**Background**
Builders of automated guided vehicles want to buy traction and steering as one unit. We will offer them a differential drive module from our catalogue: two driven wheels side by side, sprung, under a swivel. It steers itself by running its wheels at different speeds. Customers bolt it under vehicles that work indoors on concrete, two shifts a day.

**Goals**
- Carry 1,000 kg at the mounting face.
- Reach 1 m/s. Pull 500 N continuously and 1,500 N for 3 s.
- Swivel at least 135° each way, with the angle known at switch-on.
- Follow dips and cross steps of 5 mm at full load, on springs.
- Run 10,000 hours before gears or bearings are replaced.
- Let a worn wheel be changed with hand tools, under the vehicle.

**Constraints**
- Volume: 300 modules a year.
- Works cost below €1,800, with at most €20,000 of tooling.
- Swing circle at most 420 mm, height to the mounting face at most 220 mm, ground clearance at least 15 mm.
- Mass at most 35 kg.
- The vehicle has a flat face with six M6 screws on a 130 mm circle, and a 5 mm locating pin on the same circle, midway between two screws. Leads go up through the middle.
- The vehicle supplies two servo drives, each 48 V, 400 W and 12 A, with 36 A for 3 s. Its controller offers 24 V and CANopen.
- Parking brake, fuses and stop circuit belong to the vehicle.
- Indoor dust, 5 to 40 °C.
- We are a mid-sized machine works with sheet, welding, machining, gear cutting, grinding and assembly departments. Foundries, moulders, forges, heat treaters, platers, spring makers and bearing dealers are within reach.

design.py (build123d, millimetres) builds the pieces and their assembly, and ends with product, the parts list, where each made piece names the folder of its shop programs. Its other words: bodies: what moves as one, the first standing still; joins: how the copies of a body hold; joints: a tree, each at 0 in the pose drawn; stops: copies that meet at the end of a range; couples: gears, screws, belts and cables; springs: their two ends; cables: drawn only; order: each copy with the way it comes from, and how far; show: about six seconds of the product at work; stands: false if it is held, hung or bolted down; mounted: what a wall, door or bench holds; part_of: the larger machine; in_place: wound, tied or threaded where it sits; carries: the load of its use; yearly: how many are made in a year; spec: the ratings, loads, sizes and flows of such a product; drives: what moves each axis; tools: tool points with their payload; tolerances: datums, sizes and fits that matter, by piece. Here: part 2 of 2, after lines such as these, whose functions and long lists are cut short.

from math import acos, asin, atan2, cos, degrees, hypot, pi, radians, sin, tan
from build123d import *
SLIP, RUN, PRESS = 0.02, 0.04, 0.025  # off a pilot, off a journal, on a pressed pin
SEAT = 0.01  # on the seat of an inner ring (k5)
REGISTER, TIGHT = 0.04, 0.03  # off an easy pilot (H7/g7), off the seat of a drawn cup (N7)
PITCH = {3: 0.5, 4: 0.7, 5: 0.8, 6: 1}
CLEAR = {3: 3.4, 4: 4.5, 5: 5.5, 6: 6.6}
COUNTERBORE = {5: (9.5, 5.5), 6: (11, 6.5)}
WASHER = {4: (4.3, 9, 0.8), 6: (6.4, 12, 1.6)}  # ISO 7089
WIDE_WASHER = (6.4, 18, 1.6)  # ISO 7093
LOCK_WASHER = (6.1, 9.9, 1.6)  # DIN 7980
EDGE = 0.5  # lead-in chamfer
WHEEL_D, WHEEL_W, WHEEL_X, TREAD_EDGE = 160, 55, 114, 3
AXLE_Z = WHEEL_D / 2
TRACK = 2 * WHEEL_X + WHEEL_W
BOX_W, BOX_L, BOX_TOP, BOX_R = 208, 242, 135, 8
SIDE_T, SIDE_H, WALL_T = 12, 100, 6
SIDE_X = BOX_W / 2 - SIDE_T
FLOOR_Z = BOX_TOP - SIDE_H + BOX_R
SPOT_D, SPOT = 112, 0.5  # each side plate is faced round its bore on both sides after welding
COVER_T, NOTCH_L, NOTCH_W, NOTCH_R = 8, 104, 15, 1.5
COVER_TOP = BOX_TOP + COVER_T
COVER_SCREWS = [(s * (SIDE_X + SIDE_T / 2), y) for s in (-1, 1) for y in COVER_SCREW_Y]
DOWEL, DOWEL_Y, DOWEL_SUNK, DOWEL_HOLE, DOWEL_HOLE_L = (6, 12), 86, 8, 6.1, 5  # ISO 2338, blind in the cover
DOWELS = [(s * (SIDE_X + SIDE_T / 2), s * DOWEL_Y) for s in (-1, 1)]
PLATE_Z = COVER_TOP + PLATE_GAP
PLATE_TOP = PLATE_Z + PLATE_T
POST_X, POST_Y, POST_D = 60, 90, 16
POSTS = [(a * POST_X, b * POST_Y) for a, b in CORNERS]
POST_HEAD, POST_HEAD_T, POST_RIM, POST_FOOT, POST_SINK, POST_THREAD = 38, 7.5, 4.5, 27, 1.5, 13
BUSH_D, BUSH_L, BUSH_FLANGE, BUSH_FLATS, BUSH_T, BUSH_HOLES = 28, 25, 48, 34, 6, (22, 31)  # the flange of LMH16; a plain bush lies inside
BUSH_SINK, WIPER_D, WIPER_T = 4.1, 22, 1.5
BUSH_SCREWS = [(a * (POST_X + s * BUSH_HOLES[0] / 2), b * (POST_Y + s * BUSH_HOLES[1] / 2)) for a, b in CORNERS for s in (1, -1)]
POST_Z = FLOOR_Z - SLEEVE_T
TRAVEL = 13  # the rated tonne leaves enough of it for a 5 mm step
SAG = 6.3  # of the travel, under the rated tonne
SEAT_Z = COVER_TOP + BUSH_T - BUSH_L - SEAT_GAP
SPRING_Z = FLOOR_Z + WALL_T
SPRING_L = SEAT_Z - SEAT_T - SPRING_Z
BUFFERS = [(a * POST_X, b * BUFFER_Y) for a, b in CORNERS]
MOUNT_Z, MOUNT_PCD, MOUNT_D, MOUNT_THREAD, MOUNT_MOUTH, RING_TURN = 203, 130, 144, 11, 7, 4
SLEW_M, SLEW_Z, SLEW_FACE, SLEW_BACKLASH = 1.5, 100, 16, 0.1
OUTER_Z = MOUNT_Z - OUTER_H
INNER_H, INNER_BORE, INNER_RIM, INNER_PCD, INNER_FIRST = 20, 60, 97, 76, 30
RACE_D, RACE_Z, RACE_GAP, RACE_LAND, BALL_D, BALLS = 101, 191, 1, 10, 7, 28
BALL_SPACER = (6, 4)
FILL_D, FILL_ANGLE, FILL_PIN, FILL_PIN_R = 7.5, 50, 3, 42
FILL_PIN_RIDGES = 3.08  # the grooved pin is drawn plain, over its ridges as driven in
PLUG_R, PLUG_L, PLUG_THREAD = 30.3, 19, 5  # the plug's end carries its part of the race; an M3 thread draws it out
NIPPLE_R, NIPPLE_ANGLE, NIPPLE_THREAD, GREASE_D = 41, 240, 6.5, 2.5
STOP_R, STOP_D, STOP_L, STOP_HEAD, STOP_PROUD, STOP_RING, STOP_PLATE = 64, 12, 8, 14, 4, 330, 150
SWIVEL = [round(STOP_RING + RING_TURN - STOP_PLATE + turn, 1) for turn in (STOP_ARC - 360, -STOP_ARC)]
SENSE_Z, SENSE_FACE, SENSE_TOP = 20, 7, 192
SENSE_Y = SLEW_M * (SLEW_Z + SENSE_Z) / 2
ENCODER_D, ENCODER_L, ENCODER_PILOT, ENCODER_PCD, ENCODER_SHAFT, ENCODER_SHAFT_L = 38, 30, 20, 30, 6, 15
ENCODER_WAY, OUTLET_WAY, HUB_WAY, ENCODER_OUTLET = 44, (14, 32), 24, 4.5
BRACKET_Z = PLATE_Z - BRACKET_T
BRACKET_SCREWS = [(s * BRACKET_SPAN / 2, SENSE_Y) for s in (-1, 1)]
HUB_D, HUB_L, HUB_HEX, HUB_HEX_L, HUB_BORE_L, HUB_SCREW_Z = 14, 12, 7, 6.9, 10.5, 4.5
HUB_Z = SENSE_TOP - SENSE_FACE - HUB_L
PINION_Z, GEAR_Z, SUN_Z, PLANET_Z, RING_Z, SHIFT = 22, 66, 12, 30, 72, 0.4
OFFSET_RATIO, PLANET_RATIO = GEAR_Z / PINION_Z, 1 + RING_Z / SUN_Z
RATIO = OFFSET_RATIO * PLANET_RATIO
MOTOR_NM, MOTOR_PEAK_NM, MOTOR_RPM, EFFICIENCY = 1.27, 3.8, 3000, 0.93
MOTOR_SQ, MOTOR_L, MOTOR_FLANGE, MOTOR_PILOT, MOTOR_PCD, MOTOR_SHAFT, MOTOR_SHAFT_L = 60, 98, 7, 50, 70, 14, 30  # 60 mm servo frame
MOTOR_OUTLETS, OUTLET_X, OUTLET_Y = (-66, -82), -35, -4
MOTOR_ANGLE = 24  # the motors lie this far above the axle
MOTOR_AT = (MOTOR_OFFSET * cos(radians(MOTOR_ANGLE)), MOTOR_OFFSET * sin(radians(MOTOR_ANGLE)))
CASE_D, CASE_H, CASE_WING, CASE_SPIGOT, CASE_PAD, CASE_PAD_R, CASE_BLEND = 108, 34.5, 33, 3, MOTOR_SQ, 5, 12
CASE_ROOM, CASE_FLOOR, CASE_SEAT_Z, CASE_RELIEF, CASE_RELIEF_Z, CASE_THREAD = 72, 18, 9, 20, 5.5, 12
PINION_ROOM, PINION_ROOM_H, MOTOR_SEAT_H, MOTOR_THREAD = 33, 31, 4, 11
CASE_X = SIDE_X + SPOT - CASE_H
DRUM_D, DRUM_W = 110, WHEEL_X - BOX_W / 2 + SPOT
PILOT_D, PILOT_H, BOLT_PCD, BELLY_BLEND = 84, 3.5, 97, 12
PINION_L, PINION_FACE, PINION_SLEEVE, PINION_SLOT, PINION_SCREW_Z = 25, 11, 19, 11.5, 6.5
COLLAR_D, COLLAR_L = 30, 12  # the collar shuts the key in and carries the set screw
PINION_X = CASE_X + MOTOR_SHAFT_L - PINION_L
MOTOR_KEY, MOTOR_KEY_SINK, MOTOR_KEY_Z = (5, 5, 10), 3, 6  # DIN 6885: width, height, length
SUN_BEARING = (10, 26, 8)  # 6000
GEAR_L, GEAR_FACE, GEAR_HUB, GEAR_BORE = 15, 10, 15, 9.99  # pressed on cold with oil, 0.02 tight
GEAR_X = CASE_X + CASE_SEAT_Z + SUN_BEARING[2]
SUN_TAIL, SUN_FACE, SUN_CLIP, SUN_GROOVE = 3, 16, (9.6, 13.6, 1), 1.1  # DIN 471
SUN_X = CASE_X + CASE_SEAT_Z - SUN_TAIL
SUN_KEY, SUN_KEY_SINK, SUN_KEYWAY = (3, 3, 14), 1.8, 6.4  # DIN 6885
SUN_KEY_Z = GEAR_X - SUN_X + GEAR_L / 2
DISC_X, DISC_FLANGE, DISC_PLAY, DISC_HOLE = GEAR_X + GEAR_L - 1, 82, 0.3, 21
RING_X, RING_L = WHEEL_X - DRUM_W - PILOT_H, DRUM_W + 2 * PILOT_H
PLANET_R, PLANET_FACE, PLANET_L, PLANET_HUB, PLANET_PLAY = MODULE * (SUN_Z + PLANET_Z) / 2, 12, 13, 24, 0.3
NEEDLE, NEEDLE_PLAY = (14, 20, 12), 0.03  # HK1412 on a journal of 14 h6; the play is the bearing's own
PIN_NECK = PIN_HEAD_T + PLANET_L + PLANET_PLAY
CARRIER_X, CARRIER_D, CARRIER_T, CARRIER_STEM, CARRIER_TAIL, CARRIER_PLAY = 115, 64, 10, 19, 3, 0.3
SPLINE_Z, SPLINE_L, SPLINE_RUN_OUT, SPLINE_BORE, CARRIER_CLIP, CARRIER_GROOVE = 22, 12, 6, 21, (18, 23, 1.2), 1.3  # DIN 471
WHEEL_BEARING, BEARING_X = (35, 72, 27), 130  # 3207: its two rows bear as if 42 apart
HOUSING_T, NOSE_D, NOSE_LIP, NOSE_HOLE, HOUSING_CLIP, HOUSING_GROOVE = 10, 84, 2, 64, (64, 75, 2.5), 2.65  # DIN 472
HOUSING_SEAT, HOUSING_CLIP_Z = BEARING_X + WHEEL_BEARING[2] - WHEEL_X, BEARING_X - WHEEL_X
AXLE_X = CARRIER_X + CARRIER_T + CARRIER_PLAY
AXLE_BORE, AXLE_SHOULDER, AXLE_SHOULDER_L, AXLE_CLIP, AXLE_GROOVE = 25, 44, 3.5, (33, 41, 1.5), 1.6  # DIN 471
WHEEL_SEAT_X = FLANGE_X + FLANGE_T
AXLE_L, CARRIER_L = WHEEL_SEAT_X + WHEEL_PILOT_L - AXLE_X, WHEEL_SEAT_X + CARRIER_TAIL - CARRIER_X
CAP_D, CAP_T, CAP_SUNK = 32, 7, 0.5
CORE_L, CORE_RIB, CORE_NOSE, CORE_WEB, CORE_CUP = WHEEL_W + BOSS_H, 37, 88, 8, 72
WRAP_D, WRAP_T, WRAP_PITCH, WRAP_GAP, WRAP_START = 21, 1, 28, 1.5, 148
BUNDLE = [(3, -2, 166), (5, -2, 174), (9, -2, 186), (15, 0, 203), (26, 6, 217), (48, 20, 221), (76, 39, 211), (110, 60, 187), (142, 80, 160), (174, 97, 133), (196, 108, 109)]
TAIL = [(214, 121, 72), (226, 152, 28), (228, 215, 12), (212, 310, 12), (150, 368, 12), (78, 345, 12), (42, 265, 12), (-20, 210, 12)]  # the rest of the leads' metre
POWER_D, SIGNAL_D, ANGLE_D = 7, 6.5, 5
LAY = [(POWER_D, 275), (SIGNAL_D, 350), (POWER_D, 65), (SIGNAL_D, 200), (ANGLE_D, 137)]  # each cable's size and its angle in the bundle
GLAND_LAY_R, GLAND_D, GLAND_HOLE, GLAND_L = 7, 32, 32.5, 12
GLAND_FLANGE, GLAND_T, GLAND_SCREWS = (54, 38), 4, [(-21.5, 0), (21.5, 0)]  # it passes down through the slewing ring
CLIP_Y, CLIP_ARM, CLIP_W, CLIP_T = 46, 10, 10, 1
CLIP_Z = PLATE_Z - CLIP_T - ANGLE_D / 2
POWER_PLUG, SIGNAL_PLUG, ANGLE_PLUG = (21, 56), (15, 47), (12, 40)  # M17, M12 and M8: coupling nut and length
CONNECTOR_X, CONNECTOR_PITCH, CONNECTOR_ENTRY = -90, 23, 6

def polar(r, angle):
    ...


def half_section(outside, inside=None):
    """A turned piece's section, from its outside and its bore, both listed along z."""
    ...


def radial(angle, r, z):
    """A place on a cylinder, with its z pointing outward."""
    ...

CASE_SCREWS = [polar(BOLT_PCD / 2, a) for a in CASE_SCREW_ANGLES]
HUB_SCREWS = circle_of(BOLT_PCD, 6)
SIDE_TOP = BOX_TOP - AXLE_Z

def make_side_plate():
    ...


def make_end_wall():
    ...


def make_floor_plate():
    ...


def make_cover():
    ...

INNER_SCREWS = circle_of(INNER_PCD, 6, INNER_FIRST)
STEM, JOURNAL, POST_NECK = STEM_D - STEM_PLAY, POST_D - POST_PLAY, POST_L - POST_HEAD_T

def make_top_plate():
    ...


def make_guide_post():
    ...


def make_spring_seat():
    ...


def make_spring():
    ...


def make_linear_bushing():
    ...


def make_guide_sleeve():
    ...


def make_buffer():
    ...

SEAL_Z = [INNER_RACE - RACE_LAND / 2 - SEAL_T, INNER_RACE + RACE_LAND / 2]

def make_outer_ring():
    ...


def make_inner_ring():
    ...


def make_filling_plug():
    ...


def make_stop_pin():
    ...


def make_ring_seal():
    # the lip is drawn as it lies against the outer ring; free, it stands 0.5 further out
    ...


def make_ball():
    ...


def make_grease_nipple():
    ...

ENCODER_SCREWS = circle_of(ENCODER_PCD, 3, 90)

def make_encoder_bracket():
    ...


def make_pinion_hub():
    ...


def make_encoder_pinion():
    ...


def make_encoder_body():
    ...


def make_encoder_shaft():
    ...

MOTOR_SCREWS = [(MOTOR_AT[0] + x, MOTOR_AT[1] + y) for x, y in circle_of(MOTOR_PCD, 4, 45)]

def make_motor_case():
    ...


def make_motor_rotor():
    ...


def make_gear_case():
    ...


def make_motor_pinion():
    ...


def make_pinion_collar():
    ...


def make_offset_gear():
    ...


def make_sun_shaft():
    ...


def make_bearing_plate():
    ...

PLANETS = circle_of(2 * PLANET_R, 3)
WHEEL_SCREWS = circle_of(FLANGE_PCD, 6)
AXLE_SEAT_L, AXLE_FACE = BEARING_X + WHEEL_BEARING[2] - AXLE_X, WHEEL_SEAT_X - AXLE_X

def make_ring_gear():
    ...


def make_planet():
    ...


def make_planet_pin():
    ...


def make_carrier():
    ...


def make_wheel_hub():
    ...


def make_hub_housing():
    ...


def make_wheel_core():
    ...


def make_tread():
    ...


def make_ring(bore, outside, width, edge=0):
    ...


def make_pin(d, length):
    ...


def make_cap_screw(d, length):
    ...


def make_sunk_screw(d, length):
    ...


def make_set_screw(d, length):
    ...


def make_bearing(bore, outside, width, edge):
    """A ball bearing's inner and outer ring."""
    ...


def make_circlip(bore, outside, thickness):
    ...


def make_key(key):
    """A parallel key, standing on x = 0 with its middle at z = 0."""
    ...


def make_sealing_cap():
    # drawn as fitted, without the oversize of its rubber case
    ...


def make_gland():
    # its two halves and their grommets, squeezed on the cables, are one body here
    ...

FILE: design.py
def make_cable_clip():
    loop = ANGLE_D / 2 + CLIP_T
    with BuildPart() as clip:
        with BuildSketch(Plane.XZ):
            Circle(loop)
            with Locations((0, loop)):
                Rectangle(CLIP_ARM + 5, 2 * CLIP_T, align=(Align.MIN, Align.MAX))
            Circle(ANGLE_D / 2, mode=Mode.SUBTRACT)
        extrude(amount=CLIP_W / 2, both=True)
        with Locations((CLIP_ARM, 0)):
            Hole(CLEAR[4] / 2)
    return clip.part


def make_connector(d, length, cable):
    """A round, keyed cable plug; its cable enters at z = 0."""
    nut = 8 - length
    with BuildPart() as plug:
        revolve(half_section([(d - 3, -length), (d - 3, nut), (d, nut, EDGE), (d, nut + 10, EDGE), (d - 2, nut + 10), (d - 2, -12), (cable + 2, 0)],
                             [(d - 5, -length), (d - 5, nut), (0, nut), (0, -CONNECTOR_ENTRY), (cable, -CONNECTOR_ENTRY), (cable, 0)]), Axis.Z)
        with Locations(((d - 5) / 2, 0, nut - 4)):
            Box(1.6, 1.5, 8)
    return plug.part


def bundle_frames(step, points=BUNDLE, across=(1, 0, 0), tangents=None):
    """Planes square to the bundle, about a step apart, that don't twist against each other."""
    with BuildLine(mode=Mode.PRIVATE):
        path = Spline(points, tangents=tangents)
    count, across, frames = round(path.length / step), Vector(across), []
    for k in range(count + 1):
        along = path % (k / count)
        across = (across - along * across.dot(along)).normalized()
        frames.append(Plane(path @ (k / count), across, along))
    return frames


def make_spiral_wrap():
    """A strip wound round the bundle, lofted through its sections half a turn at a time."""
    frames, sections = bundle_frames(WRAP_PITCH / 10), []
    for k in range(5, len(frames) - 5):
        out = frames[k].from_local_coords(polar(1, WRAP_START - 36 * k)) - frames[k].origin
        plane = Plane(frames[k].origin, out, out.cross(frames[k].z_dir))
        edges = []
        for r in (WRAP_D / 2, WRAP_D / 2 - WRAP_T):
            a, b, c = (plane.to_local_coords(frames[k + j].from_local_coords(polar(r, WRAP_START - 36 * k))) for j in (-5, 0, 5))
            edges.append([(a.X, a.Y + WRAP_GAP / 2), (b.X, b.Y), (c.X, c.Y - WRAP_GAP / 2)])
        with BuildSketch(plane) as section:
            with BuildLine():
                for edge in edges:
                    Spline(edge)
                for end in (0, -1):
                    Line(edges[0][end], edges[1][end])
            make_face()
        sections.append(section.sketch)
    with BuildPart() as wrap:
        for k in range(0, len(sections) - 1, 5):
            loft(sections[k:k + 6], clean=False)
    return wrap.part


# ---- Places
def meshed(teeth, turn, mate, toward):
    """How far a wheel of `mate` teeth is turned to mesh with one that is turned by `turn`."""
    return toward + 180 + 180 / mate - (turn - toward) * teeth / mate


RIGHT = Plane((0, 0, AXLE_Z), (0, 1, 0), (1, 0, 0)).location
DRIVES = [Rot(0, 0, 180) * RIGHT, RIGHT]
WHEELS = [d * Rot(0, 0, 180 / SPLINE_Z) for d in DRIVES]
MOTORS = [d * Pos(*MOTOR_AT, 0) for d in DRIVES]
ROTORS = [m * Rot(0, 0, meshed(GEAR_Z, 0, PINION_Z, MOTOR_ANGLE)) for m in MOTORS]
PLANET_AXES = [d * Pos(x, y, 0) for d in DRIVES for x, y in PLANETS]
SENSOR = Pos(0, SENSE_Y, 0) * Rot(0, 0, meshed(SLEW_Z, RING_TURN, SENSE_Z, 90))
BALL_ANGLES = [360 * k / BALLS for k in range(BALLS)]  # from the filling hole
SPACER_ANGLES = [a + 180 / BALLS for a in BALL_ANGLES]
FLIP = Rot(180, 0, 0)
FRAMES = bundle_frames(20)
FRAMES += bundle_frames(30, BUNDLE[-1:] + TAIL, FRAMES[-1].x_dir, [FRAMES[-1].z_dir, (-1, 0, 0)])[1:]
ACROSS = sorted(range(len(LAY)), key=lambda k: FRAMES[-1].from_local_coords(polar(1, LAY[k][1])).Y)
CONNECTORS = [Location((CONNECTOR_X, TAIL[-1][1] + CONNECTOR_PITCH * (ACROSS.index(k) - 2), d / 2), (0, 90, 0)) for k, (d, _) in enumerate([POWER_PLUG, SIGNAL_PLUG] * 2 + [ANGLE_PLUG])]

if __name__ == "__main__":
    side_plate, end_wall, guide_post, bushing, spring_seat, spring = make_side_plate(), make_end_wall(), make_guide_post(), make_linear_bushing(), make_spring_seat(), make_spring()
    wiper, buffer, ring_seal, ball, ball_spacer, stop_pin = make_ring(JOURNAL, WIPER_D, WIPER_T), make_buffer(), make_ring_seal(), make_ball(), make_pin(*BALL_SPACER), make_stop_pin()
    motor_case, motor_rotor, gear_case, motor_pinion, offset_gear, sun_shaft = make_motor_case(), make_motor_rotor(), make_gear_case(), make_motor_pinion(), make_offset_gear(), make_sun_shaft()
    bearing_plate, ring_gear, planet, planet_pin, carrier, hub_housing = make_bearing_plate(), make_ring_gear(), make_planet(), make_planet_pin(), make_carrier(), make_hub_housing()
    wheel_hub, wheel_core, tread, sealing_cap, dowel = make_wheel_hub(), make_wheel_core(), make_tread(), make_sealing_cap(), make_pin(*DOWEL)
    (sun_inner, sun_outer), (wheel_inner, wheel_outer), needle = make_bearing(*SUN_BEARING, 0.3), make_bearing(*WHEEL_BEARING, 1), make_ring(NEEDLE[0] + NEEDLE_PLAY, *NEEDLE[1:], 0.3)
    motor_key, sun_key = make_key(MOTOR_KEY), make_key(SUN_KEY)
    sun_clip, housing_clip, hub_clip, carrier_clip = (make_circlip(*size) for size in (SUN_CLIP, HOUSING_CLIP, AXLE_CLIP, CARRIER_CLIP))
    m6x30, m6x20, m6x16, m6x10, m5x16, m4x8 = (make_cap_screw(*size) for size in ((6, 30), (6, 20), (6, 16), (6, 10), (5, 16), (4, 8)))
    sunk_m3, set_m4, washer_m6, washer_m4, lock_washer = make_sunk_screw(3, 8), make_set_screw(4, 8), make_ring(*WASHER[6]), make_ring(*WASHER[4]), make_ring(*LOCK_WASHER)
    power_plug, signal_plug = make_connector(*POWER_PLUG, POWER_D), make_connector(*SIGNAL_PLUG, SIGNAL_D)
    guide_sleeve, wide_washer, pinion_collar = make_guide_sleeve(), make_ring(*WIDE_WASHER), make_pinion_collar()
    washers = [Pos(x, y, COVER_TOP) for x, y in COVER_SCREWS] + [Pos(x, y, PLATE_TOP) for x, y in POSTS]
    heads = [w * Pos(0, 0, WASHER[6][2] + LOCK_WASHER[2]) for w in washers]
    small_washers = [Pos(x, y, BRACKET_Z) * FLIP for x, y in BRACKET_SCREWS] + [SENSOR * Pos(0, 0, SENSE_TOP)]
    sun_bearings = [s * Pos(0, 0, x) for s in DRIVES for x in (GEAR_X - SUN_BEARING[2], GEAR_X + GEAR_L)]
    wheel_bearings = [d * Pos(0, 0, BEARING_X) for d in DRIVES]
    planet_x = CARRIER_X - PLANET_PLAY / 2 - PLANET_L

    assembly = Compound(children=[
        Rot(0, 0, RING_TURN) * Pos(0, 0, OUTER_Z) * make_outer_ring(),  # Outer ring-1
        Rot(0, 0, RING_TURN + STOP_RING) * Pos(STOP_R, 0, OUTER_Z) * FLIP * stop_pin,  # Stop pin-1
        Pos(*polar(STOP_R, STOP_PLATE), PLATE_TOP) * stop_pin,  # Stop pin-2
        Pos(0, 0, PLATE_TOP) * make_inner_ring(),  # Inner ring-1
        *[Pos(*polar(RACE_D / 2, FILL_ANGLE + a), RACE_Z) * ball for a in BALL_ANGLES],  # Ball
        *[Rot(0, 0, FILL_ANGLE + a) * Location((RACE_D / 2, BALL_SPACER[1] / 2, RACE_Z), (90, 0, 0)) * ball_spacer for a in SPACER_ANGLES],  # Ball spacer
        radial(FILL_ANGLE, PLUG_R, RACE_Z) * make_filling_plug(),  # Filling plug-1
        Pos(*polar(FILL_PIN_R, FILL_ANGLE), PLATE_TOP) * make_pin(FILL_PIN_RIDGES, INNER_H),  # Plug pin-1
        *[Pos(0, 0, PLATE_TOP + z) * ring_seal for z in SEAL_Z],  # Ring seal
        Pos(*polar(NIPPLE_R, NIPPLE_ANGLE), PLATE_TOP + INNER_H) * make_grease_nipple(),  # Grease nipple-1
        *[Pos(x, y, PLATE_TOP + INNER_H - COUNTERBORE[6][1]) * m6x20 for x, y in INNER_SCREWS],  # Ring screw
        Pos(0, 0, PLATE_Z) * make_top_plate(),  # Top plate-1
        *[Pos(x, y, POST_Z) * guide_post for x, y in POSTS],  # Guide post
        *[Pos(x, y, SEAT_Z) * FLIP * spring_seat for x, y in POSTS],  # Spring seat
        *[Pos(x, y, POST_Z) * guide_sleeve for x, y in POSTS],  # Guide sleeve
        *[Pos(x, y, POST_Z) * FLIP * wide_washer for x, y in POSTS],  # Rebound washer
        *[Pos(x, y, POST_Z - WIDE_WASHER[2]) * FLIP * m6x10 for x, y in POSTS],  # Rebound screw with thread lock
        *[Pos(x, y, SPRING_Z) * spring for x, y in POSTS],  # Spring
        Pos(0, SENSE_Y, BRACKET_Z) * make_encoder_bracket(),  # Encoder bracket-1
        Pos(0, SENSE_Y, BRACKET_Z) * make_encoder_body(),  # Angle encoder-1
        SENSOR * Pos(0, 0, BRACKET_Z) * make_encoder_shaft(),  # Encoder shaft-1
        *[Pos(x, SENSE_Y + y, PLATE_Z) * sunk_m3 for x, y in ENCODER_SCREWS],  # Encoder screw
        SENSOR * Pos(0, 0, HUB_Z) * make_pinion_hub(),  # Pinion hub-1
        SENSOR * radial(0, ENCODER_SHAFT / 2 - 0.5 + 4, HUB_Z + HUB_SCREW_Z) * make_set_screw(3, 4),  # Hub set screw-1
        SENSOR * Pos(0, 0, SENSE_TOP - SENSE_FACE) * make_encoder_pinion(),  # Encoder pinion-1
        *[w * washer_m4 for w in small_washers],  # Small washer
        *[w * Pos(0, 0, WASHER[4][2]) * m4x8 for w in small_washers],  # Small screw
        Pos(0, CLIP_Y, CLIP_Z) * make_cable_clip(),  # Cable clip-1
        Pos(CLIP_ARM, CLIP_Y, PLATE_Z - 2 * CLIP_T) * FLIP * m4x8,  # Small screw-4
        *[d * Pos(0, 0, SIDE_X) * side_plate for d in DRIVES],  # Side plate
        *[Rot(0, 0, a) * Location((0, WALL_T - BOX_L / 2, FLOOR_Z), (90, 0, 0)) * end_wall for a in (0, 180)],  # End wall
        Pos(0, 0, FLOOR_Z) * make_floor_plate(),  # Floor plate-1
        *[Pos(x, y, BOX_TOP - DOWEL_SUNK) * dowel for x, y in DOWELS],  # Cover dowel
        Pos(0, 0, BOX_TOP) * make_cover(),  # Cover-1
        *[w * washer_m6 for w in washers],  # Washer
        *[w * Pos(0, 0, WASHER[6][2]) * lock_washer for w in washers],  # Spring lock washer
        *[h * m6x20 for h in heads[:8]],  # Cover screw
        *[h * m6x20 for h in heads[8:]],  # Post screw
        *[Pos(x, y, COVER_TOP) * bushing for x, y in POSTS],  # Linear bushing
        *[Pos(x, y, COVER_TOP + BUSH_T - WIPER_T) * wiper for x, y in POSTS],  # Bushing wiper
        *[Pos(x, y, COVER_TOP + BUSH_T - BUSH_SINK) * m4x8 for x, y in BUSH_SCREWS],  # Bushing screw
        *[Pos(x, y, COVER_TOP) * buffer for x, y in BUFFERS],  # Buffer
        Pos(0, 0, COVER_TOP) * make_gland(),  # Cable gland-1
        *[Pos(x, y, COVER_TOP + GLAND_T) * m4x8 for x, y in GLAND_SCREWS],  # Gland screw with thread lock
        make_spiral_wrap(),  # Spiral wrap-1
        *[c * power_plug for c in CONNECTORS[0:4:2]],  # Motor plug
        *[c * signal_plug for c in CONNECTORS[1:4:2]],  # Encoder plug
        CONNECTORS[4] * make_connector(*ANGLE_PLUG, ANGLE_D),  # Angle encoder plug-1
        *[m * Pos(0, 0, CASE_X) * motor_case for m in MOTORS],  # Servo motor
        *[r * Pos(0, 0, CASE_X) * motor_rotor for r in ROTORS],  # Motor rotor
        *[r * Pos(MOTOR_SHAFT / 2 - MOTOR_KEY_SINK, 0, PINION_X + MOTOR_KEY_Z) * motor_key for r in ROTORS],  # Motor key
        *[r * Pos(0, 0, PINION_X) * motor_pinion for r in ROTORS],  # Motor pinion
        *[r * Pos(0, 0, PINION_X + PINION_SCREW_Z - COLLAR_L / 2) * pinion_collar for r in ROTORS],  # Pinion collar
        *[r * radial(180, (MOTOR_SHAFT - SLIP) / 2 + 8, PINION_X + PINION_SCREW_Z) * set_m4 for r in ROTORS],  # Pinion set screw
        *[d * Pos(x, y, CASE_X - MOTOR_FLANGE) * FLIP * m5x16 for d in DRIVES for x, y in MOTOR_SCREWS],  # Motor screw with thread lock
        *[d * Pos(0, 0, CASE_X) * gear_case for d in DRIVES],  # Gear case
        *[d * Pos(x, y, BOX_W / 2 - SPOT - COUNTERBORE[5][1]) * m5x16 for d in DRIVES for x, y in CASE_SCREWS],  # Case screw with thread lock
        *[s * Pos(0, 0, SUN_X) * sun_shaft for s in DRIVES],  # Sun shaft
        *[s * Pos(SUN_BEARING[0] / 2 - SUN_KEY_SINK, 0, SUN_X + SUN_KEY_Z) * sun_key for s in DRIVES],  # Gear key
        *[s * Pos(0, 0, GEAR_X) * offset_gear for s in DRIVES],  # Offset gear
        *[b * sun_inner for b in sun_bearings],  # Sun bearing inner ring
        *[b * sun_outer for b in sun_bearings],  # Sun bearing outer ring
        *[s * Pos(0, 0, SUN_X + SUN_TAIL - SUN_CLIP[2]) * sun_clip for s in DRIVES],  # Shaft circlip
        *[d * Pos(0, 0, DISC_X) * bearing_plate for d in DRIVES],  # Bearing plate
        *[d * Pos(0, 0, RING_X) * ring_gear for d in DRIVES],  # Ring gear
        *[p * Rot(0, 0, 180 / PLANET_Z) * Pos(0, 0, planet_x) * planet for p in PLANET_AXES],  # Planet
        *[p * Pos(0, 0, planet_x + (PLANET_L - NEEDLE[2]) / 2) * needle for p in PLANET_AXES],  # Needle bearing
        *[p * Pos(0, 0, CARRIER_X - PIN_NECK) * planet_pin for p in PLANET_AXES],  # Planet pin
        *[d * Pos(0, 0, CARRIER_X) * carrier for d in DRIVES],  # Carrier
        *[b * wheel_inner for b in wheel_bearings],  # Wheel bearing inner ring
        *[b * wheel_outer for b in wheel_bearings],  # Wheel bearing outer ring
        *[d * Pos(0, 0, BEARING_X - HOUSING_CLIP[2]) * housing_clip for d in DRIVES],  # Housing circlip
        *[d * Pos(0, 0, WHEEL_X) * hub_housing for d in DRIVES],  # Hub housing
        *[d * Pos(x, y, WHEEL_X + HOUSING_T) * m6x30 for d in DRIVES for x, y in HUB_SCREWS],  # Housing screw with thread lock
        *[w * Pos(0, 0, AXLE_X) * wheel_hub for w in WHEELS],  # Wheel hub
        *[d * Pos(0, 0, BEARING_X - AXLE_CLIP[2]) * hub_clip for d in DRIVES],  # Hub circlip
        *[d * Pos(0, 0, WHEEL_SEAT_X) * carrier_clip for d in DRIVES],  # Carrier circlip
        *[d * Pos(0, 0, AXLE_X + AXLE_L - CAP_SUNK - CAP_T) * sealing_cap for d in DRIVES],  # Sealing cap
        *[w * Pos(0, 0, WHEEL_X) * wheel_core for w in WHEELS],  # Wheel core
        *[d * Pos(0, 0, WHEEL_X) * tread for d in DRIVES],  # Tread
        *[w * Pos(x, y, WHEEL_X + CORE_L - COUNTERBORE[6][1]) * m6x16 for w in WHEELS for x, y in WHEEL_SCREWS],  # Wheel screw with thread lock
    ])


# ---- The product
UP, DOWN, SIDES, OUTWARD = [0, 0, 1], [0, 0, -1], ["left", "right"], [[-1, 0, 0], [1, 0, 0]]
FORWARD = [-1, 0, 0]  # a wheel that turns about this rolls toward +y


def copies(name, count, first=1):
    return [f"{name}-{k}" for k in range(first, first + count)]


def of(side, *names, each=1):
    """The copies that belong to the left (0) or the right (1) drive."""
    return [c for name in names for c in copies(name, each, side * each + 1)]


def point(place, *at):
    return [round(v, 3) for v in (place * Pos(*at)).position]


def way(place, *along):
    return [round(v, 4) for v in (place * Pos(*along)).position - place.position]


def put(names, direction=None, travel=None):
    return {"put": [names] if isinstance(names, str) else names, **({"from": direction, "travel": travel} if direction else {})}


def made(name, material, finish, **more):
    return {name: {"folder": name.lower().replace(" ", "_"), "material": material, "finish": finish, **more}}


def bought(name, what, finish="steel", **more):
    return {name: {"bought": what, "finish": finish, **more}}


def thread(male, d, pitch, start, end):
    return {"male": male, "d": d, "pitch": pitch, "from": start, "to": end}


def drive_steps(s):
    out, back, name = OUTWARD[s], OUTWARD[1 - s], SIDES[s]
    one = lambda piece: f"{piece}-{s + 1}"
    sun_bearing = [[f"Sun bearing {ring} ring-{2 * s + k}" for ring in ("inner", "outer")] for k in (1, 2)]
    planets = []
    for k in range(3 * s + 1, 3 * s + 4):
        planets += [{"group": f"planet {k}", "steps": [put(f"Planet-{k}"), put(f"Needle bearing-{k}", back, 20), put(f"Planet pin-{k}", back, 30)]}, put(f"@planet {k}", back, 20)]
    return [
        {"group": f"{name} motor", "steps": [
            put(of(s, "Servo motor", "Motor rotor")), put(one("Motor key"), way(ROTORS[s], 1, 0, 0), 10), put(one("Pinion collar"), out, 35), put(one("Motor pinion"), out, 35),
            put(one("Pinion set screw"), way(ROTORS[s], -1, 0, 0), 15), put(one("Gear case"), out, 45), put(of(s, "Motor screw with thread lock", each=4), back, 25)]},
        {"put": [f"@{name} motor"], "path": [[back[0] * (CASE_SPIGOT + 1), 0, 0], [0, 0, 120]]}, put(of(s, "Case screw with thread lock", each=5), out, 30),
        {"group": f"{name} sun", "steps": [
            put(one("Sun shaft")), put(sun_bearing[1], back, 40), put(one("Gear key"), way(DRIVES[s], 1, 0, 0), 10), put(one("Offset gear"), back, 35),
            put(sun_bearing[0], back, 20), put(one("Shaft circlip"), back, 10)]},
        put(f"@{name} sun", out, 50), put(one("Bearing plate"), out, 35), put(one("Ring gear"), out, 25),
        {"group": f"{name} hub", "steps": [
            put(one("Hub housing")), put(of(s, "Wheel bearing inner ring", "Wheel bearing outer ring"), back, 55), put(one("Housing circlip"), back, 25),
            put(one("Wheel hub"), out, 45), put(one("Hub circlip"), back, 25),
            {"group": f"{name} carrier", "steps": [put(one("Carrier")), *planets]},
            put(f"@{name} carrier", back, 70), put(one("Carrier circlip"), out, 20), put(one("Sealing cap"), out, 15)]},
        put(f"@{name} hub", out, 30), put(of(s, "Housing screw with thread lock", each=6), out, 70),
        {"group": f"{name} wheel", "steps": [put(one("Wheel core")), {"put": [one("Tread")], "in_place": "poured"}]},
        put(f"@{name} wheel", out, 80), put(of(s, "Wheel screw with thread lock", each=6), out, 30)]


def filling_steps():
    """Balls and spacers go in by turns through the inner ring's bore, and are pushed round the race."""
    inward = [round(v, 3) for v in polar(-30, FILL_ANGLE)] + [0]
    return [{"put": [f"{name}-{k + 1}"], "path": [inward, [0, 0, 25]], **({"turn": {"at": [0, 0, RACE_Z], "axis": UP, "angle": -angles[k]}} if angles[k] else {})}
            for k in reversed(range(BALLS)) for name, angles in (("Ball spacer", SPACER_ANGLES), ("Ball", BALL_ANGLES))]


def driving(seconds, rolled, swivel=0, bump=SAG):
    steer = swivel * TRACK / WHEEL_D
    return {"move": {"left wheel": rolled - steer, "right wheel": rolled + steer, "swivel": swivel, "suspension": bump}, "seconds": seconds}


def cable(k):
    """From a motor through the gland, or from the angle encoder through its clip; then through the wrap and on to its plug."""
    d, angle = LAY[k]
    if k < 4:
        lead = [["box", point(MOTORS[k // 2], OUTLET_X, OUTLET_Y, CASE_X + MOTOR_OUTLETS[k % 2]), UP]]
        lead += [["box", [*polar(GLAND_LAY_R, angle), z], UP] for z in (COVER_TOP - GLAND_L, COVER_TOP + GLAND_T)]
    else:
        lead = [["turntable", [0, y, z], [0, -1, 0]] for y, z in ((SENSE_Y - ENCODER_D / 2 - 4, BRACKET_Z - ENCODER_OUTLET), (CLIP_Y + CLIP_W / 2, CLIP_Z), (CLIP_Y - CLIP_W / 2, CLIP_Z), (22, CLIP_Z))]
    wrapped = [["box", list(f.from_local_coords(polar((WRAP_D - d) / 2 - WRAP_T, angle))), list(f.z_dir)] for f in FRAMES[1:]]
    return {"d": d, "finish": "black rubber", "through": lead + wrapped + [["box", point(CONNECTORS[k], 0, 0, -sunk), way(CONNECTORS[k], 0, 0, -1)] for sunk in (0, CONNECTOR_ENTRY)]}


S355, CRMO, MNCR, C45, FREE, ALU = "structural steel S355", "alloy steel 42CrMo4", "case-hardening steel 16MnCr5", "steel C45", "free-cutting steel 11SMnPb30", "aluminium 6061-T6"
PAINT, BLACK = "#23262b paint", "blackened steel"
SERVO = "brushless servo motor 60 mm, 48 V 400 W 12 A, 1.27 N m at 3000 rpm, with 2500 line encoder and U, V, W commutation tracks"
ENCODER = "multi-turn absolute encoder 38 mm, 24 V 1 W, CANopen"
LINEAR = "flanged oil-free guide bush 16 x 28 x 25, graphite-plugged bronze in a steel housing, LMH16 flange"
WHEEL_ROWS = "sealed double row angular contact ball bearing 3207-2RS C3, 35 x 72 x 27"

product = {
    "name": "Differential drive wheel module for an AGV",
    "yearly": 300,
    "part_of": "automated guided vehicle",
    "stands": False,
    "mounted": ["Outer ring-1"],
    "pieces": {
        **made("Side plate", S355, PAINT), **made("End wall", S355, PAINT), **made("Floor plate", S355, PAINT), **made("Cover", S355, PAINT), **made("Top plate", CRMO, PAINT),
        **made("Guide post", CRMO, BLACK), **made("Spring seat", FREE, "zinc steel"), **made("Spring", "spring steel", BLACK),
        **made("Outer ring", CRMO, "steel"), **made("Inner ring", CRMO, "steel"), **made("Filling plug", CRMO, "steel"), **made("Stop pin", CRMO, BLACK),
        **made("Encoder bracket", S355, "zinc steel"), **made("Pinion hub", FREE, "zinc steel"), **made("Encoder pinion", "acetal (POM)", "white plastic"),
        **made("Gear case", ALU, "#23262b anodised aluminium"), **made("Motor pinion", MNCR, "steel"), **made("Offset gear", MNCR, "steel"), **made("Sun shaft", MNCR, "steel"),
        **made("Pinion collar", FREE, BLACK), **made("Bearing plate", ALU, "aluminium"), **made("Ring gear", CRMO, BLACK), **made("Planet", MNCR, "steel"), **made("Planet pin", MNCR, "steel"),
        **made("Carrier", CRMO, "steel"), **made("Hub housing", "aluminium 7075-T6", "aluminium"), **made("Wheel hub", CRMO, BLACK), **made("Wheel core", C45, "zinc steel"),
        **made("Tread", "rubber PU", "#bfcb78 plastic"),  # cast polyurethane elastomer of 93 Shore A, as a wheel of this size needs for 500 kg

        **bought("Servo motor", SERVO, "black paint", material="aluminium", grams=1000), **bought("Motor rotor", SERVO, material="steel", grams=350),
        **bought("Angle encoder", ENCODER, "aluminium", material="aluminium", grams=90, threads=[thread(False, 3, PITCH[3], [x, y, 0], [x, y, -6]) for x, y in ENCODER_SCREWS]),
        **bought("Encoder shaft", ENCODER, material="stainless steel", grams=10),
        **bought("Linear bushing", LINEAR, material="steel", grams=120), **bought("Bushing wiper", LINEAR, "black rubber", material="rubber NBR", grams=1),
        **bought("Guide sleeve", "oiled sintered bronze flanged bush ISO 2795, 14 x 20 x 18", "bronze", material="sintered bronze", grams=24),
        **bought("Rebound washer", "wide washer ISO 7093 M6", "zinc steel", material="steel", grams=3),
        **bought("Buffer", "polyurethane buffer 20 x 15 with M6 stud", "black rubber", material="rubber", grams=8, threads=[thread(True, 6, PITCH[6], [0, 0, 0], [0, 0, 1 - COVER_T])]),
        **bought("Ball", "BALL 7"), **bought("Ball spacer", "slewing ring ball spacer 6 x 4", "white plastic", material="PA6", grams=0.1),
        **bought("Ring seal", "slewing ring lip seal 95 x 105 x 2", "black rubber", material="rubber NBR", grams=3),
        **bought("Grease nipple", "grease nipple DIN 71412 A M6x1", "chrome", material="steel", grams=3, threads=[thread(True, 6, PITCH[6], [0, 0, 0], [0, 0, -5])]),
        **bought("Plug pin", "grooved pin ISO 8740 3 x 20", material="steel", grams=1.1), **bought("Cover dowel", "ISO2338 6x12"),
        **bought("Sun bearing inner ring", "BEARING 6000"), **bought("Sun bearing outer ring", "BEARING 6000"),
        **bought("Wheel bearing inner ring", WHEEL_ROWS, material="bearing steel", grams=150), **bought("Wheel bearing outer ring", WHEEL_ROWS, material="bearing steel", grams=290),
        **bought("Needle bearing", "drawn cup needle bearing HK1412", material="bearing steel", grams=10),
        **bought("Sealing cap", "rubber-cased gearbox end cap 32 x 7", "black rubber", material="rubber NBR", grams=9),
        **bought("Motor key", "parallel key DIN 6885 A 5 x 5 x 10", material="steel", grams=2), **bought("Gear key", "parallel key DIN 6885 A 3 x 3 x 14", material="steel", grams=1),
        **bought("Shaft circlip", "circlip DIN 471 10 x 1", BLACK, material="spring steel", grams=0.4, flexible=True),
        **bought("Housing circlip", "circlip DIN 472 72 x 2.5", BLACK, material="spring steel", grams=18, flexible=True),
        **bought("Hub circlip", "circlip DIN 471 35 x 1.5", BLACK, material="spring steel", grams=4, flexible=True),
        **bought("Carrier circlip", "circlip DIN 471 19 x 1.2", BLACK, material="spring steel", grams=1.2, flexible=True),
        **bought("Cover screw", "ISO4762 M6x20", BLACK), **bought("Post screw", "ISO4762 M6x20", BLACK), **bought("Ring screw", "ISO4762 M6x20", BLACK),
        **bought("Rebound screw with thread lock", "ISO4762 M6x10", BLACK), **bought("Housing screw with thread lock", "ISO4762 M6x30", BLACK),
        **bought("Motor screw with thread lock", "ISO4762 M5x16", BLACK), **bought("Case screw with thread lock", "ISO4762 M5x16", BLACK),
        **bought("Bushing screw", "ISO4762 M4x8", BLACK), **bought("Small screw", "ISO4762 M4x8", BLACK),
        **bought("Wheel screw with thread lock", "ISO4762 M6x16", BLACK), **bought("Gland screw with thread lock", "ISO4762 M4x8", BLACK),
        **bought("Encoder screw", "ISO10642 M3x8", BLACK),
        **bought("Pinion set screw", "ISO4026 M4x8", BLACK), **bought("Hub set screw", "ISO4026 M3x4", BLACK),
        **bought("Washer", "ISO7089 M6", "zinc steel"), **bought("Small washer", "ISO7089 M4", "zinc steel"),
        **bought("Spring lock washer", "spring lock washer DIN 7980 M6", "zinc steel", material="spring steel", grams=0.6),
        **bought("Cable gland", "flanged split cable gland for a 32 mm hole, with four clamping grommets and steel screw sleeves", "black plastic", material="PA6", grams=20),
        **bought("Cable clip", "P-clip for 5 mm cable", "black plastic", material="PA6", grams=1),
        **bought("Spiral wrap", "spiral cable wrap 21 mm", "#d5d7d8 plastic", material="HDPE", grams=18, flexible=True),
        **bought("Motor plug", "keyed M17 4-pole motor plug, 20 A", "black plastic", material="PA6", grams=45),
        **bought("Encoder plug", "keyed shielded M12 17-pole signal plug, 30 V 1.5 A", "black plastic", material="PA6", grams=18),
        **bought("Angle encoder plug", "B-coded shielded M8 5-pole signal plug, 30 V 3 A", "black plastic", material="PA6", grams=10)},
    "bodies": {
        "vehicle": ["Outer ring-1", "Stop pin-1"],
        "turntable": ["Top plate-1", "Inner ring-1", "Stop pin-2", "Filling plug-1", "Plug pin-1", "Grease nipple-1", "Encoder bracket-1", "Angle encoder-1", "Cable clip-1",
                      "Small screw-1", "Small screw-2", "Small screw-4", *copies("Small washer", 2), *copies("Ball", BALLS), *copies("Ball spacer", BALLS), *copies("Ring seal", 2),
                      *copies("Ring screw", 6), *copies("Encoder screw", 3), *copies("Guide post", 4), *copies("Post screw", 4), *copies("Washer", 4, 9),
                      *copies("Spring lock washer", 4, 9), *copies("Spring seat", 4), *copies("Rebound washer", 4), *copies("Rebound screw with thread lock", 4)],
        "encoder pinion": ["Encoder pinion-1", "Pinion hub-1", "Encoder shaft-1", "Hub set screw-1", "Small screw-3", "Small washer-3"],
        "box": ["Floor plate-1", "Cover-1", "Cable gland-1", "Spiral wrap-1", "Angle encoder plug-1",
                *[c for name in ("Side plate", "End wall", "Cover dowel", "Gland screw with thread lock", "Motor plug", "Encoder plug", "Servo motor", "Gear case", "Bearing plate",
                                 "Ring gear", "Hub housing", "Housing circlip", "Wheel bearing outer ring") for c in copies(name, 2)],
                *[c for name in ("Linear bushing", "Bushing wiper", "Buffer", "Spring", "Guide sleeve", "Sun bearing outer ring") for c in copies(name, 4)],
                *[c for name in ("Cover screw", "Washer", "Spring lock washer", "Bushing screw", "Motor screw with thread lock") for c in copies(name, 8)],
                *copies("Case screw with thread lock", 10), *copies("Housing screw with thread lock", 12)],
        **{f"{SIDES[s]} wheel": of(s, "Wheel core", "Tread", "Wheel hub", "Wheel bearing inner ring", "Hub circlip", "Carrier", "Carrier circlip", "Sealing cap")
           + of(s, "Planet pin", each=3) + of(s, "Wheel screw with thread lock", each=6) for s in (0, 1)},
        **{f"{SIDES[s]} sun": of(s, "Sun shaft", "Offset gear", "Gear key", "Shaft circlip") + of(s, "Sun bearing inner ring", each=2) for s in (0, 1)},
        **{f"{SIDES[s]} rotor": of(s, "Motor rotor", "Motor key", "Motor pinion", "Pinion collar", "Pinion set screw") for s in (0, 1)},
        **{f"planet {k}": [f"Planet-{k}", f"Needle bearing-{k}"] for k in range(1, 7)}},
    "joins": [
        # Screws without a spring washer are set with thread lock, and the gear train's joint faces with liquid gasket.
        # MAG fillet welds, all inside the box
        *[[a, b, "weld"] for a in copies("Side plate", 2) for b in copies("End wall", 2) + ["Floor plate-1"]], *[[a, "Floor plate-1", "weld"] for a in copies("End wall", 2)],
        ["Stop pin-1", "Outer ring-1", "press"], ["Stop pin-2", "Top plate-1", "press"], ["Plug pin-1", "Inner ring-1", "press"],
        *[[sleeve, "Floor plate-1", "press"] for sleeve in copies("Guide sleeve", 4)],
        *[[f"Needle bearing-{k}", f"Planet-{k}", "press"] for k in range(1, 7)],
        *[[pin, f"Carrier-{s + 1}", "press"] for s in (0, 1) for pin in of(s, "Planet pin", each=3)],
        *[[ring, f"Sun shaft-{s + 1}", "press"] for s in (0, 1) for ring in of(s, "Sun bearing inner ring", each=2)],
        # The tread is cast on its core. The offset gear's press fit carries the peak torque, and its key backs it up.
        # Only the wheel bearing's inner ring is pressed; its outer ring lies in an H7 bore between the housing's lip and circlip.
        *[[*of(s, a, b), how] for s in (0, 1) for a, b, how in (("Tread", "Wheel core", "overmould"), ("Offset gear", "Sun shaft", "press"), ("Motor key", "Motor rotor", "press"),
                                                                  ("Wheel bearing inner ring", "Wheel hub", "press"), ("Sealing cap", "Wheel hub", "press"),
                                                                  ("Cover dowel", "Side plate", "press"))]],
    "joints": [
        {"name": "swivel", "type": "hinge", "on": "vehicle", "moves": "turntable", "at": [0, 0, RACE_Z], "axis": UP, "range": SWIVEL},
        {"name": "encoder pinion", "type": "hinge", "on": "turntable", "moves": "encoder pinion", "at": [0, SENSE_Y, BRACKET_Z], "axis": UP},
        {"name": "suspension", "type": "slide", "on": "turntable", "moves": "box", "at": [0, 0, BOX_TOP], "axis": UP, "range": [0, TRAVEL]},
        *[{"name": f"{SIDES[s]} {name}", "type": "hinge", "on": "box", "moves": f"{SIDES[s]} {name}", "at": point(places[s], 0, 0, x), "axis": FORWARD}
          for s in (0, 1) for name, places, x in (("wheel", DRIVES, TRACK / 2), ("sun", DRIVES, GEAR_X), ("rotor", MOTORS, CASE_X))],
        *[{"name": f"planet {k + 1}", "type": "hinge", "on": f"{SIDES[k // 3]} wheel", "moves": f"planet {k + 1}", "at": point(p, 0, 0, CARRIER_X - PLANET_L / 2), "axis": FORWARD}
          for k, p in enumerate(PLANET_AXES)]],
    # The rated tonne leaves 6.7 mm of travel. The buffers touch at 18 kN; 3 mm on, the posts' heads would land on the bushings, and that squeeze is left out
    "stops": [*[{"joint": "swivel", "at": end, "between": copies("Stop pin", 2)} for end in SWIVEL],
              {"joint": "suspension", "at": 0, "between": ["Rebound washer-1", "Guide sleeve-1"]}, {"joint": "suspension", "at": TRAVEL, "between": ["Buffer-1", "Top plate-1"]}],
    "couples": [
        {"follows": "encoder pinion", "drive": "swivel", "ratio": SLEW_Z / SENSE_Z, "between": ["Encoder pinion-1", "Outer ring-1"]},
        *[{"follows": f"planet {k + 1}", "drive": f"{SIDES[k // 3]} wheel", "ratio": -RING_Z / PLANET_Z, "between": [f"Planet-{k + 1}", f"Ring gear-{k // 3 + 1}"]} for k in range(6)],
        *[{"follows": f"{SIDES[s]} sun", "drive": f"{SIDES[s]} wheel", "ratio": PLANET_RATIO, "between": [f"Sun shaft-{s + 1}", f"Planet-{3 * s + 1}"]} for s in (0, 1)],
        *[{"follows": f"{SIDES[s]} rotor", "drive": f"{SIDES[s]} sun", "ratio": -OFFSET_RATIO, "between": of(s, "Motor pinion", "Offset gear")} for s in (0, 1)]],
    "drives": [{"joint": f"{SIDES[s]} wheel", "by": of(s, "Servo motor", "Motor rotor"), "rated": round(MOTOR_NM * RATIO * EFFICIENCY, 1),
                "peak": round(MOTOR_PEAK_NM * RATIO * EFFICIENCY), "speed": round(6 * MOTOR_RPM / RATIO), "brake": False} for s in (0, 1)],
    "tools": [{"on": "Outer ring-1", "at": [0, 0, MOUNT_Z], "payload_kg": 1000}],
    "springs": [{"copy": f"Spring-{k + 1}", "from": ["box", [x, y, SPRING_Z]], "to": ["turntable", [x, y, SPRING_Z + SPRING_L]]} for k, (x, y) in enumerate(POSTS)],
    "carries": [{"on": copies("Tread", 2), "newtons": 9810, "way": UP}],
    # The battery, fuses, servo drives, controller and stop circuit are the vehicle's. The stop circuit has both drives brake to a stand, and then cuts them;
    # a drive without power shorts its motor's windings. The module is sold without brakes: the brake that parks the vehicle, and holds it without power, is the vehicle's too.
    # 48 V, 12 A rated and 36 A peak from each servo drive: U, V, W and earth in a 4 x 1.5 mm2 cable, Motor plug-1 to the left motor and Motor plug-2 to the right.
    # 5 V, 0.2 A from each servo drive's encoder input: supply, A, B, Z and the commutation tracks U, V, W in seven shielded pairs, Encoder plug-1 to the left motor and Encoder plug-2 to the right.
    # 24 V, 40 mA from the controller: supply and CAN in shielded pairs, Angle encoder plug-1 to the angle encoder; it fits no socket of the 5 V rail.
    # The drives limit the peak to 3 s, which warms the cores by about 10 K; 20 A is the plugs' lasting rating.
    # All five leads are torsion cable for 180 degrees a metre, and a metre long from gland or clip to plug; the vehicle leaves that length free to twist.
    "cables": [cable(k) for k in range(len(LAY))],
    # The motors come with their leads and plugs, and can be run before the box is shut. The plugs pass one by one through the cover's hole and the ring;
    # the split gland then closes round the leads and goes in from above. With it out, the lid lifts off along them.
    # In service a wheel comes off by its six screws, and the top plate with ring and encoder by the four post screws.
    # With lid and springs off, a motor is undone by its four screws (the lower two through the floor), drawn back 30.5 mm and lifted out.
    "order": [
        put("Floor plate-1"), put("End wall-1", [0, -1, 0], 20), put("Side plate-1", OUTWARD[0], 20), put("Side plate-2", OUTWARD[1], 20), put("End wall-2", [0, 1, 0], 20),
        put(copies("Guide sleeve", 4), DOWN, 25), put(copies("Cover dowel", 2), UP, 15), *drive_steps(0), *drive_steps(1),
        put(copies("Spring", 4), UP, 100), put(copies("Spring seat", 4), UP, 50),
        {"group": "lid", "steps": [
            put("Cover-1"), *[put([f"Linear bushing-{k}", f"Bushing wiper-{k}"], UP, 45) for k in range(1, 5)], put(copies("Bushing screw", 8), UP, 20), put(copies("Buffer", 4), UP, 20),
            {"group": "turntable", "steps": [
                put("Top plate-1"), put("Stop pin-2", UP, 20),
                {"group": "slewing ring", "steps": [
                    put("Outer ring-1"), put("Stop pin-1", DOWN, 20), put("Inner ring-1", UP, 30), *filling_steps(),
                    {"put": ["Filling plug-1"], "path": [[*polar(-25, FILL_ANGLE), 0], [0, 0, 25]]}, put("Plug pin-1", UP, 30),
                    put("Ring seal-1", DOWN, 15), put("Ring seal-2", UP, 15), put("Grease nipple-1", UP, 15)]},
                put("@slewing ring", UP, 20), put(copies("Ring screw", 6), UP, 35),
                {"group": "encoder", "steps": [
                    put(["Angle encoder-1", "Encoder shaft-1"]), put("Encoder bracket-1", UP, 20), put(copies("Encoder screw", 3), UP, 20),
                    put("Pinion hub-1", UP, 20), put("Hub set screw-1", way(SENSOR, 1, 0, 0), 10)]},
                put("@encoder", DOWN, 30), put(copies("Small washer", 2), DOWN, 10), put(copies("Small screw", 2), DOWN, 15),
                put("Encoder pinion-1", UP, 25), put("Small washer-3", UP, 15), put("Small screw-3", UP, 25), put("Cable clip-1", DOWN, 10), put("Small screw-4", DOWN, 15),
                put(copies("Guide post", 4), DOWN, 10), put(copies("Washer", 4, 9), UP, 10), put(copies("Spring lock washer", 4, 9), UP, 10), put(copies("Post screw", 4), UP, 30)]},
            put("@turntable", UP, 115)]},
        put("@lid", UP, 105), put(copies("Washer", 8), UP, 10), put(copies("Spring lock washer", 8), UP, 10), put(copies("Cover screw", 8), UP, 30),
        put(copies("Rebound washer", 4), DOWN, 15), put(copies("Rebound screw with thread lock", 4), DOWN, 20),
        put("Cable gland-1", UP, 75), put(copies("Gland screw with thread lock", 2), UP, 65),
        put(copies("Motor plug", 2) + copies("Encoder plug", 2) + ["Angle encoder plug-1"], UP, 30), {"put": ["Spiral wrap-1"], "in_place": "wound"}],
    "show": [driving(1.2, 360), driving(0.4, 480, bump=TRAVEL), driving(0.4, 600), driving(1.1, 600, 90), driving(1.2, 960, 90), driving(1.6, 960, -90), driving(1.1, 960)],
    "tolerances": {
        "Side plate": {"general": "ISO 2768-mK", "datums": [[0, -DRUM_D / 2 + 0.5, SIDE_T - SPOT], [PILOT_D / 2, 0, SIDE_T / 2], [BOX_L / 4, SIDE_TOP, SIDE_T / 2]],
                       "features": [{"at": [PILOT_D / 2, 0, SIDE_T / 2], "size": "H7"}, {"at": [0, -DRUM_D / 2 + 2, SPOT], "place": 0.05},
                                    {"at": [DOWEL_Y, SIDE_TOP - DOWEL_SUNK / 2, SIDE_T / 2], "size": "H7", "position": 0.05}]},
        "Floor plate": {"general": "ISO 2768-mK", "features": [{"at": [x, y, WALL_T / 2], "size": "H7", "position": 0.1} for x, y in POSTS]},
        "Cover": {"general": "ISO 2768-mK", "datums": [[0, -POST_Y, 0], *[[x, y, DOWEL_HOLE_L / 2] for x, y in DOWELS]],
                  "features": [{"at": [x, y, COVER_T / 2], "size": "H7", "position": 0.05} for x, y in POSTS] + [{"at": [x, y, DOWEL_HOLE_L / 2], "position": 0.05} for x, y in DOWELS]},
        "Top plate": {"general": "ISO 2768-mK", "features": [{"at": [x + POST_HEAD / 2, y, POST_SINK / 2], "size": "H7", "position": 0.05} for x, y in POSTS]},
        "Gear case": {"general": "ISO 2768-mK", "datums": [[-CASE_D / 2 + 2, 0, CASE_H], [0, 0, CASE_SEAT_Z + 4], [*MOTOR_AT, MOTOR_SEAT_H / 2]],
                      "features": [{"at": [0, 0, CASE_SEAT_Z + 4], "size": "H7", "ra": 0.8}, {"at": [-CASE_ROOM / 2, 0, CASE_H], "size": "H7", "position": 0.02},
                                   {"at": [-(PILOT_D - REGISTER) / 2, 0, CASE_H + 1], "size": "js7", "position": 0.03}, {"at": [*MOTOR_AT, MOTOR_SEAT_H / 2], "size": "H7", "position": 0.05}]},
        "Offset gear": {"general": "ISO 2768-mK", "features": [{"at": [-GEAR_BORE / 2, 0, GEAR_L / 2], "size": "JS6"}]},
        "Wheel hub": {"general": "ISO 2768-mK", "features": [{"at": [(WHEEL_BEARING[0] + SEAT) / 2, 0, AXLE_SEAT_L / 2], "size": [-0.008, 0.003], "ra": 0.8}]},
        "Hub housing": {"general": "ISO 2768-mK", "datums": [[0, DRUM_D / 2 - 2, 0], [PILOT_D / 2, 0, PILOT_H / 2]],
                        "features": [{"at": [PILOT_D / 2, 0, PILOT_H / 2], "size": "H7"},
                                     {"at": [WHEEL_BEARING[1] / 2, 0, HOUSING_SEAT - 5], "size": "H7", "position": 0.03, "ra": 0.8}]},
        "Ring gear": {"general": "ISO 2768-mK", "features": [{"at": [(PILOT_D - REGISTER) / 2, 0, z], "size": "js7"} for z in (PILOT_H / 2, RING_L - PILOT_H / 2)]}},
    "spec": {"grams": 31000, "volts": 48, "watts": 800, "mates": [["Outer ring-1", f"PCD {MOUNT_PCD}"]]},
}
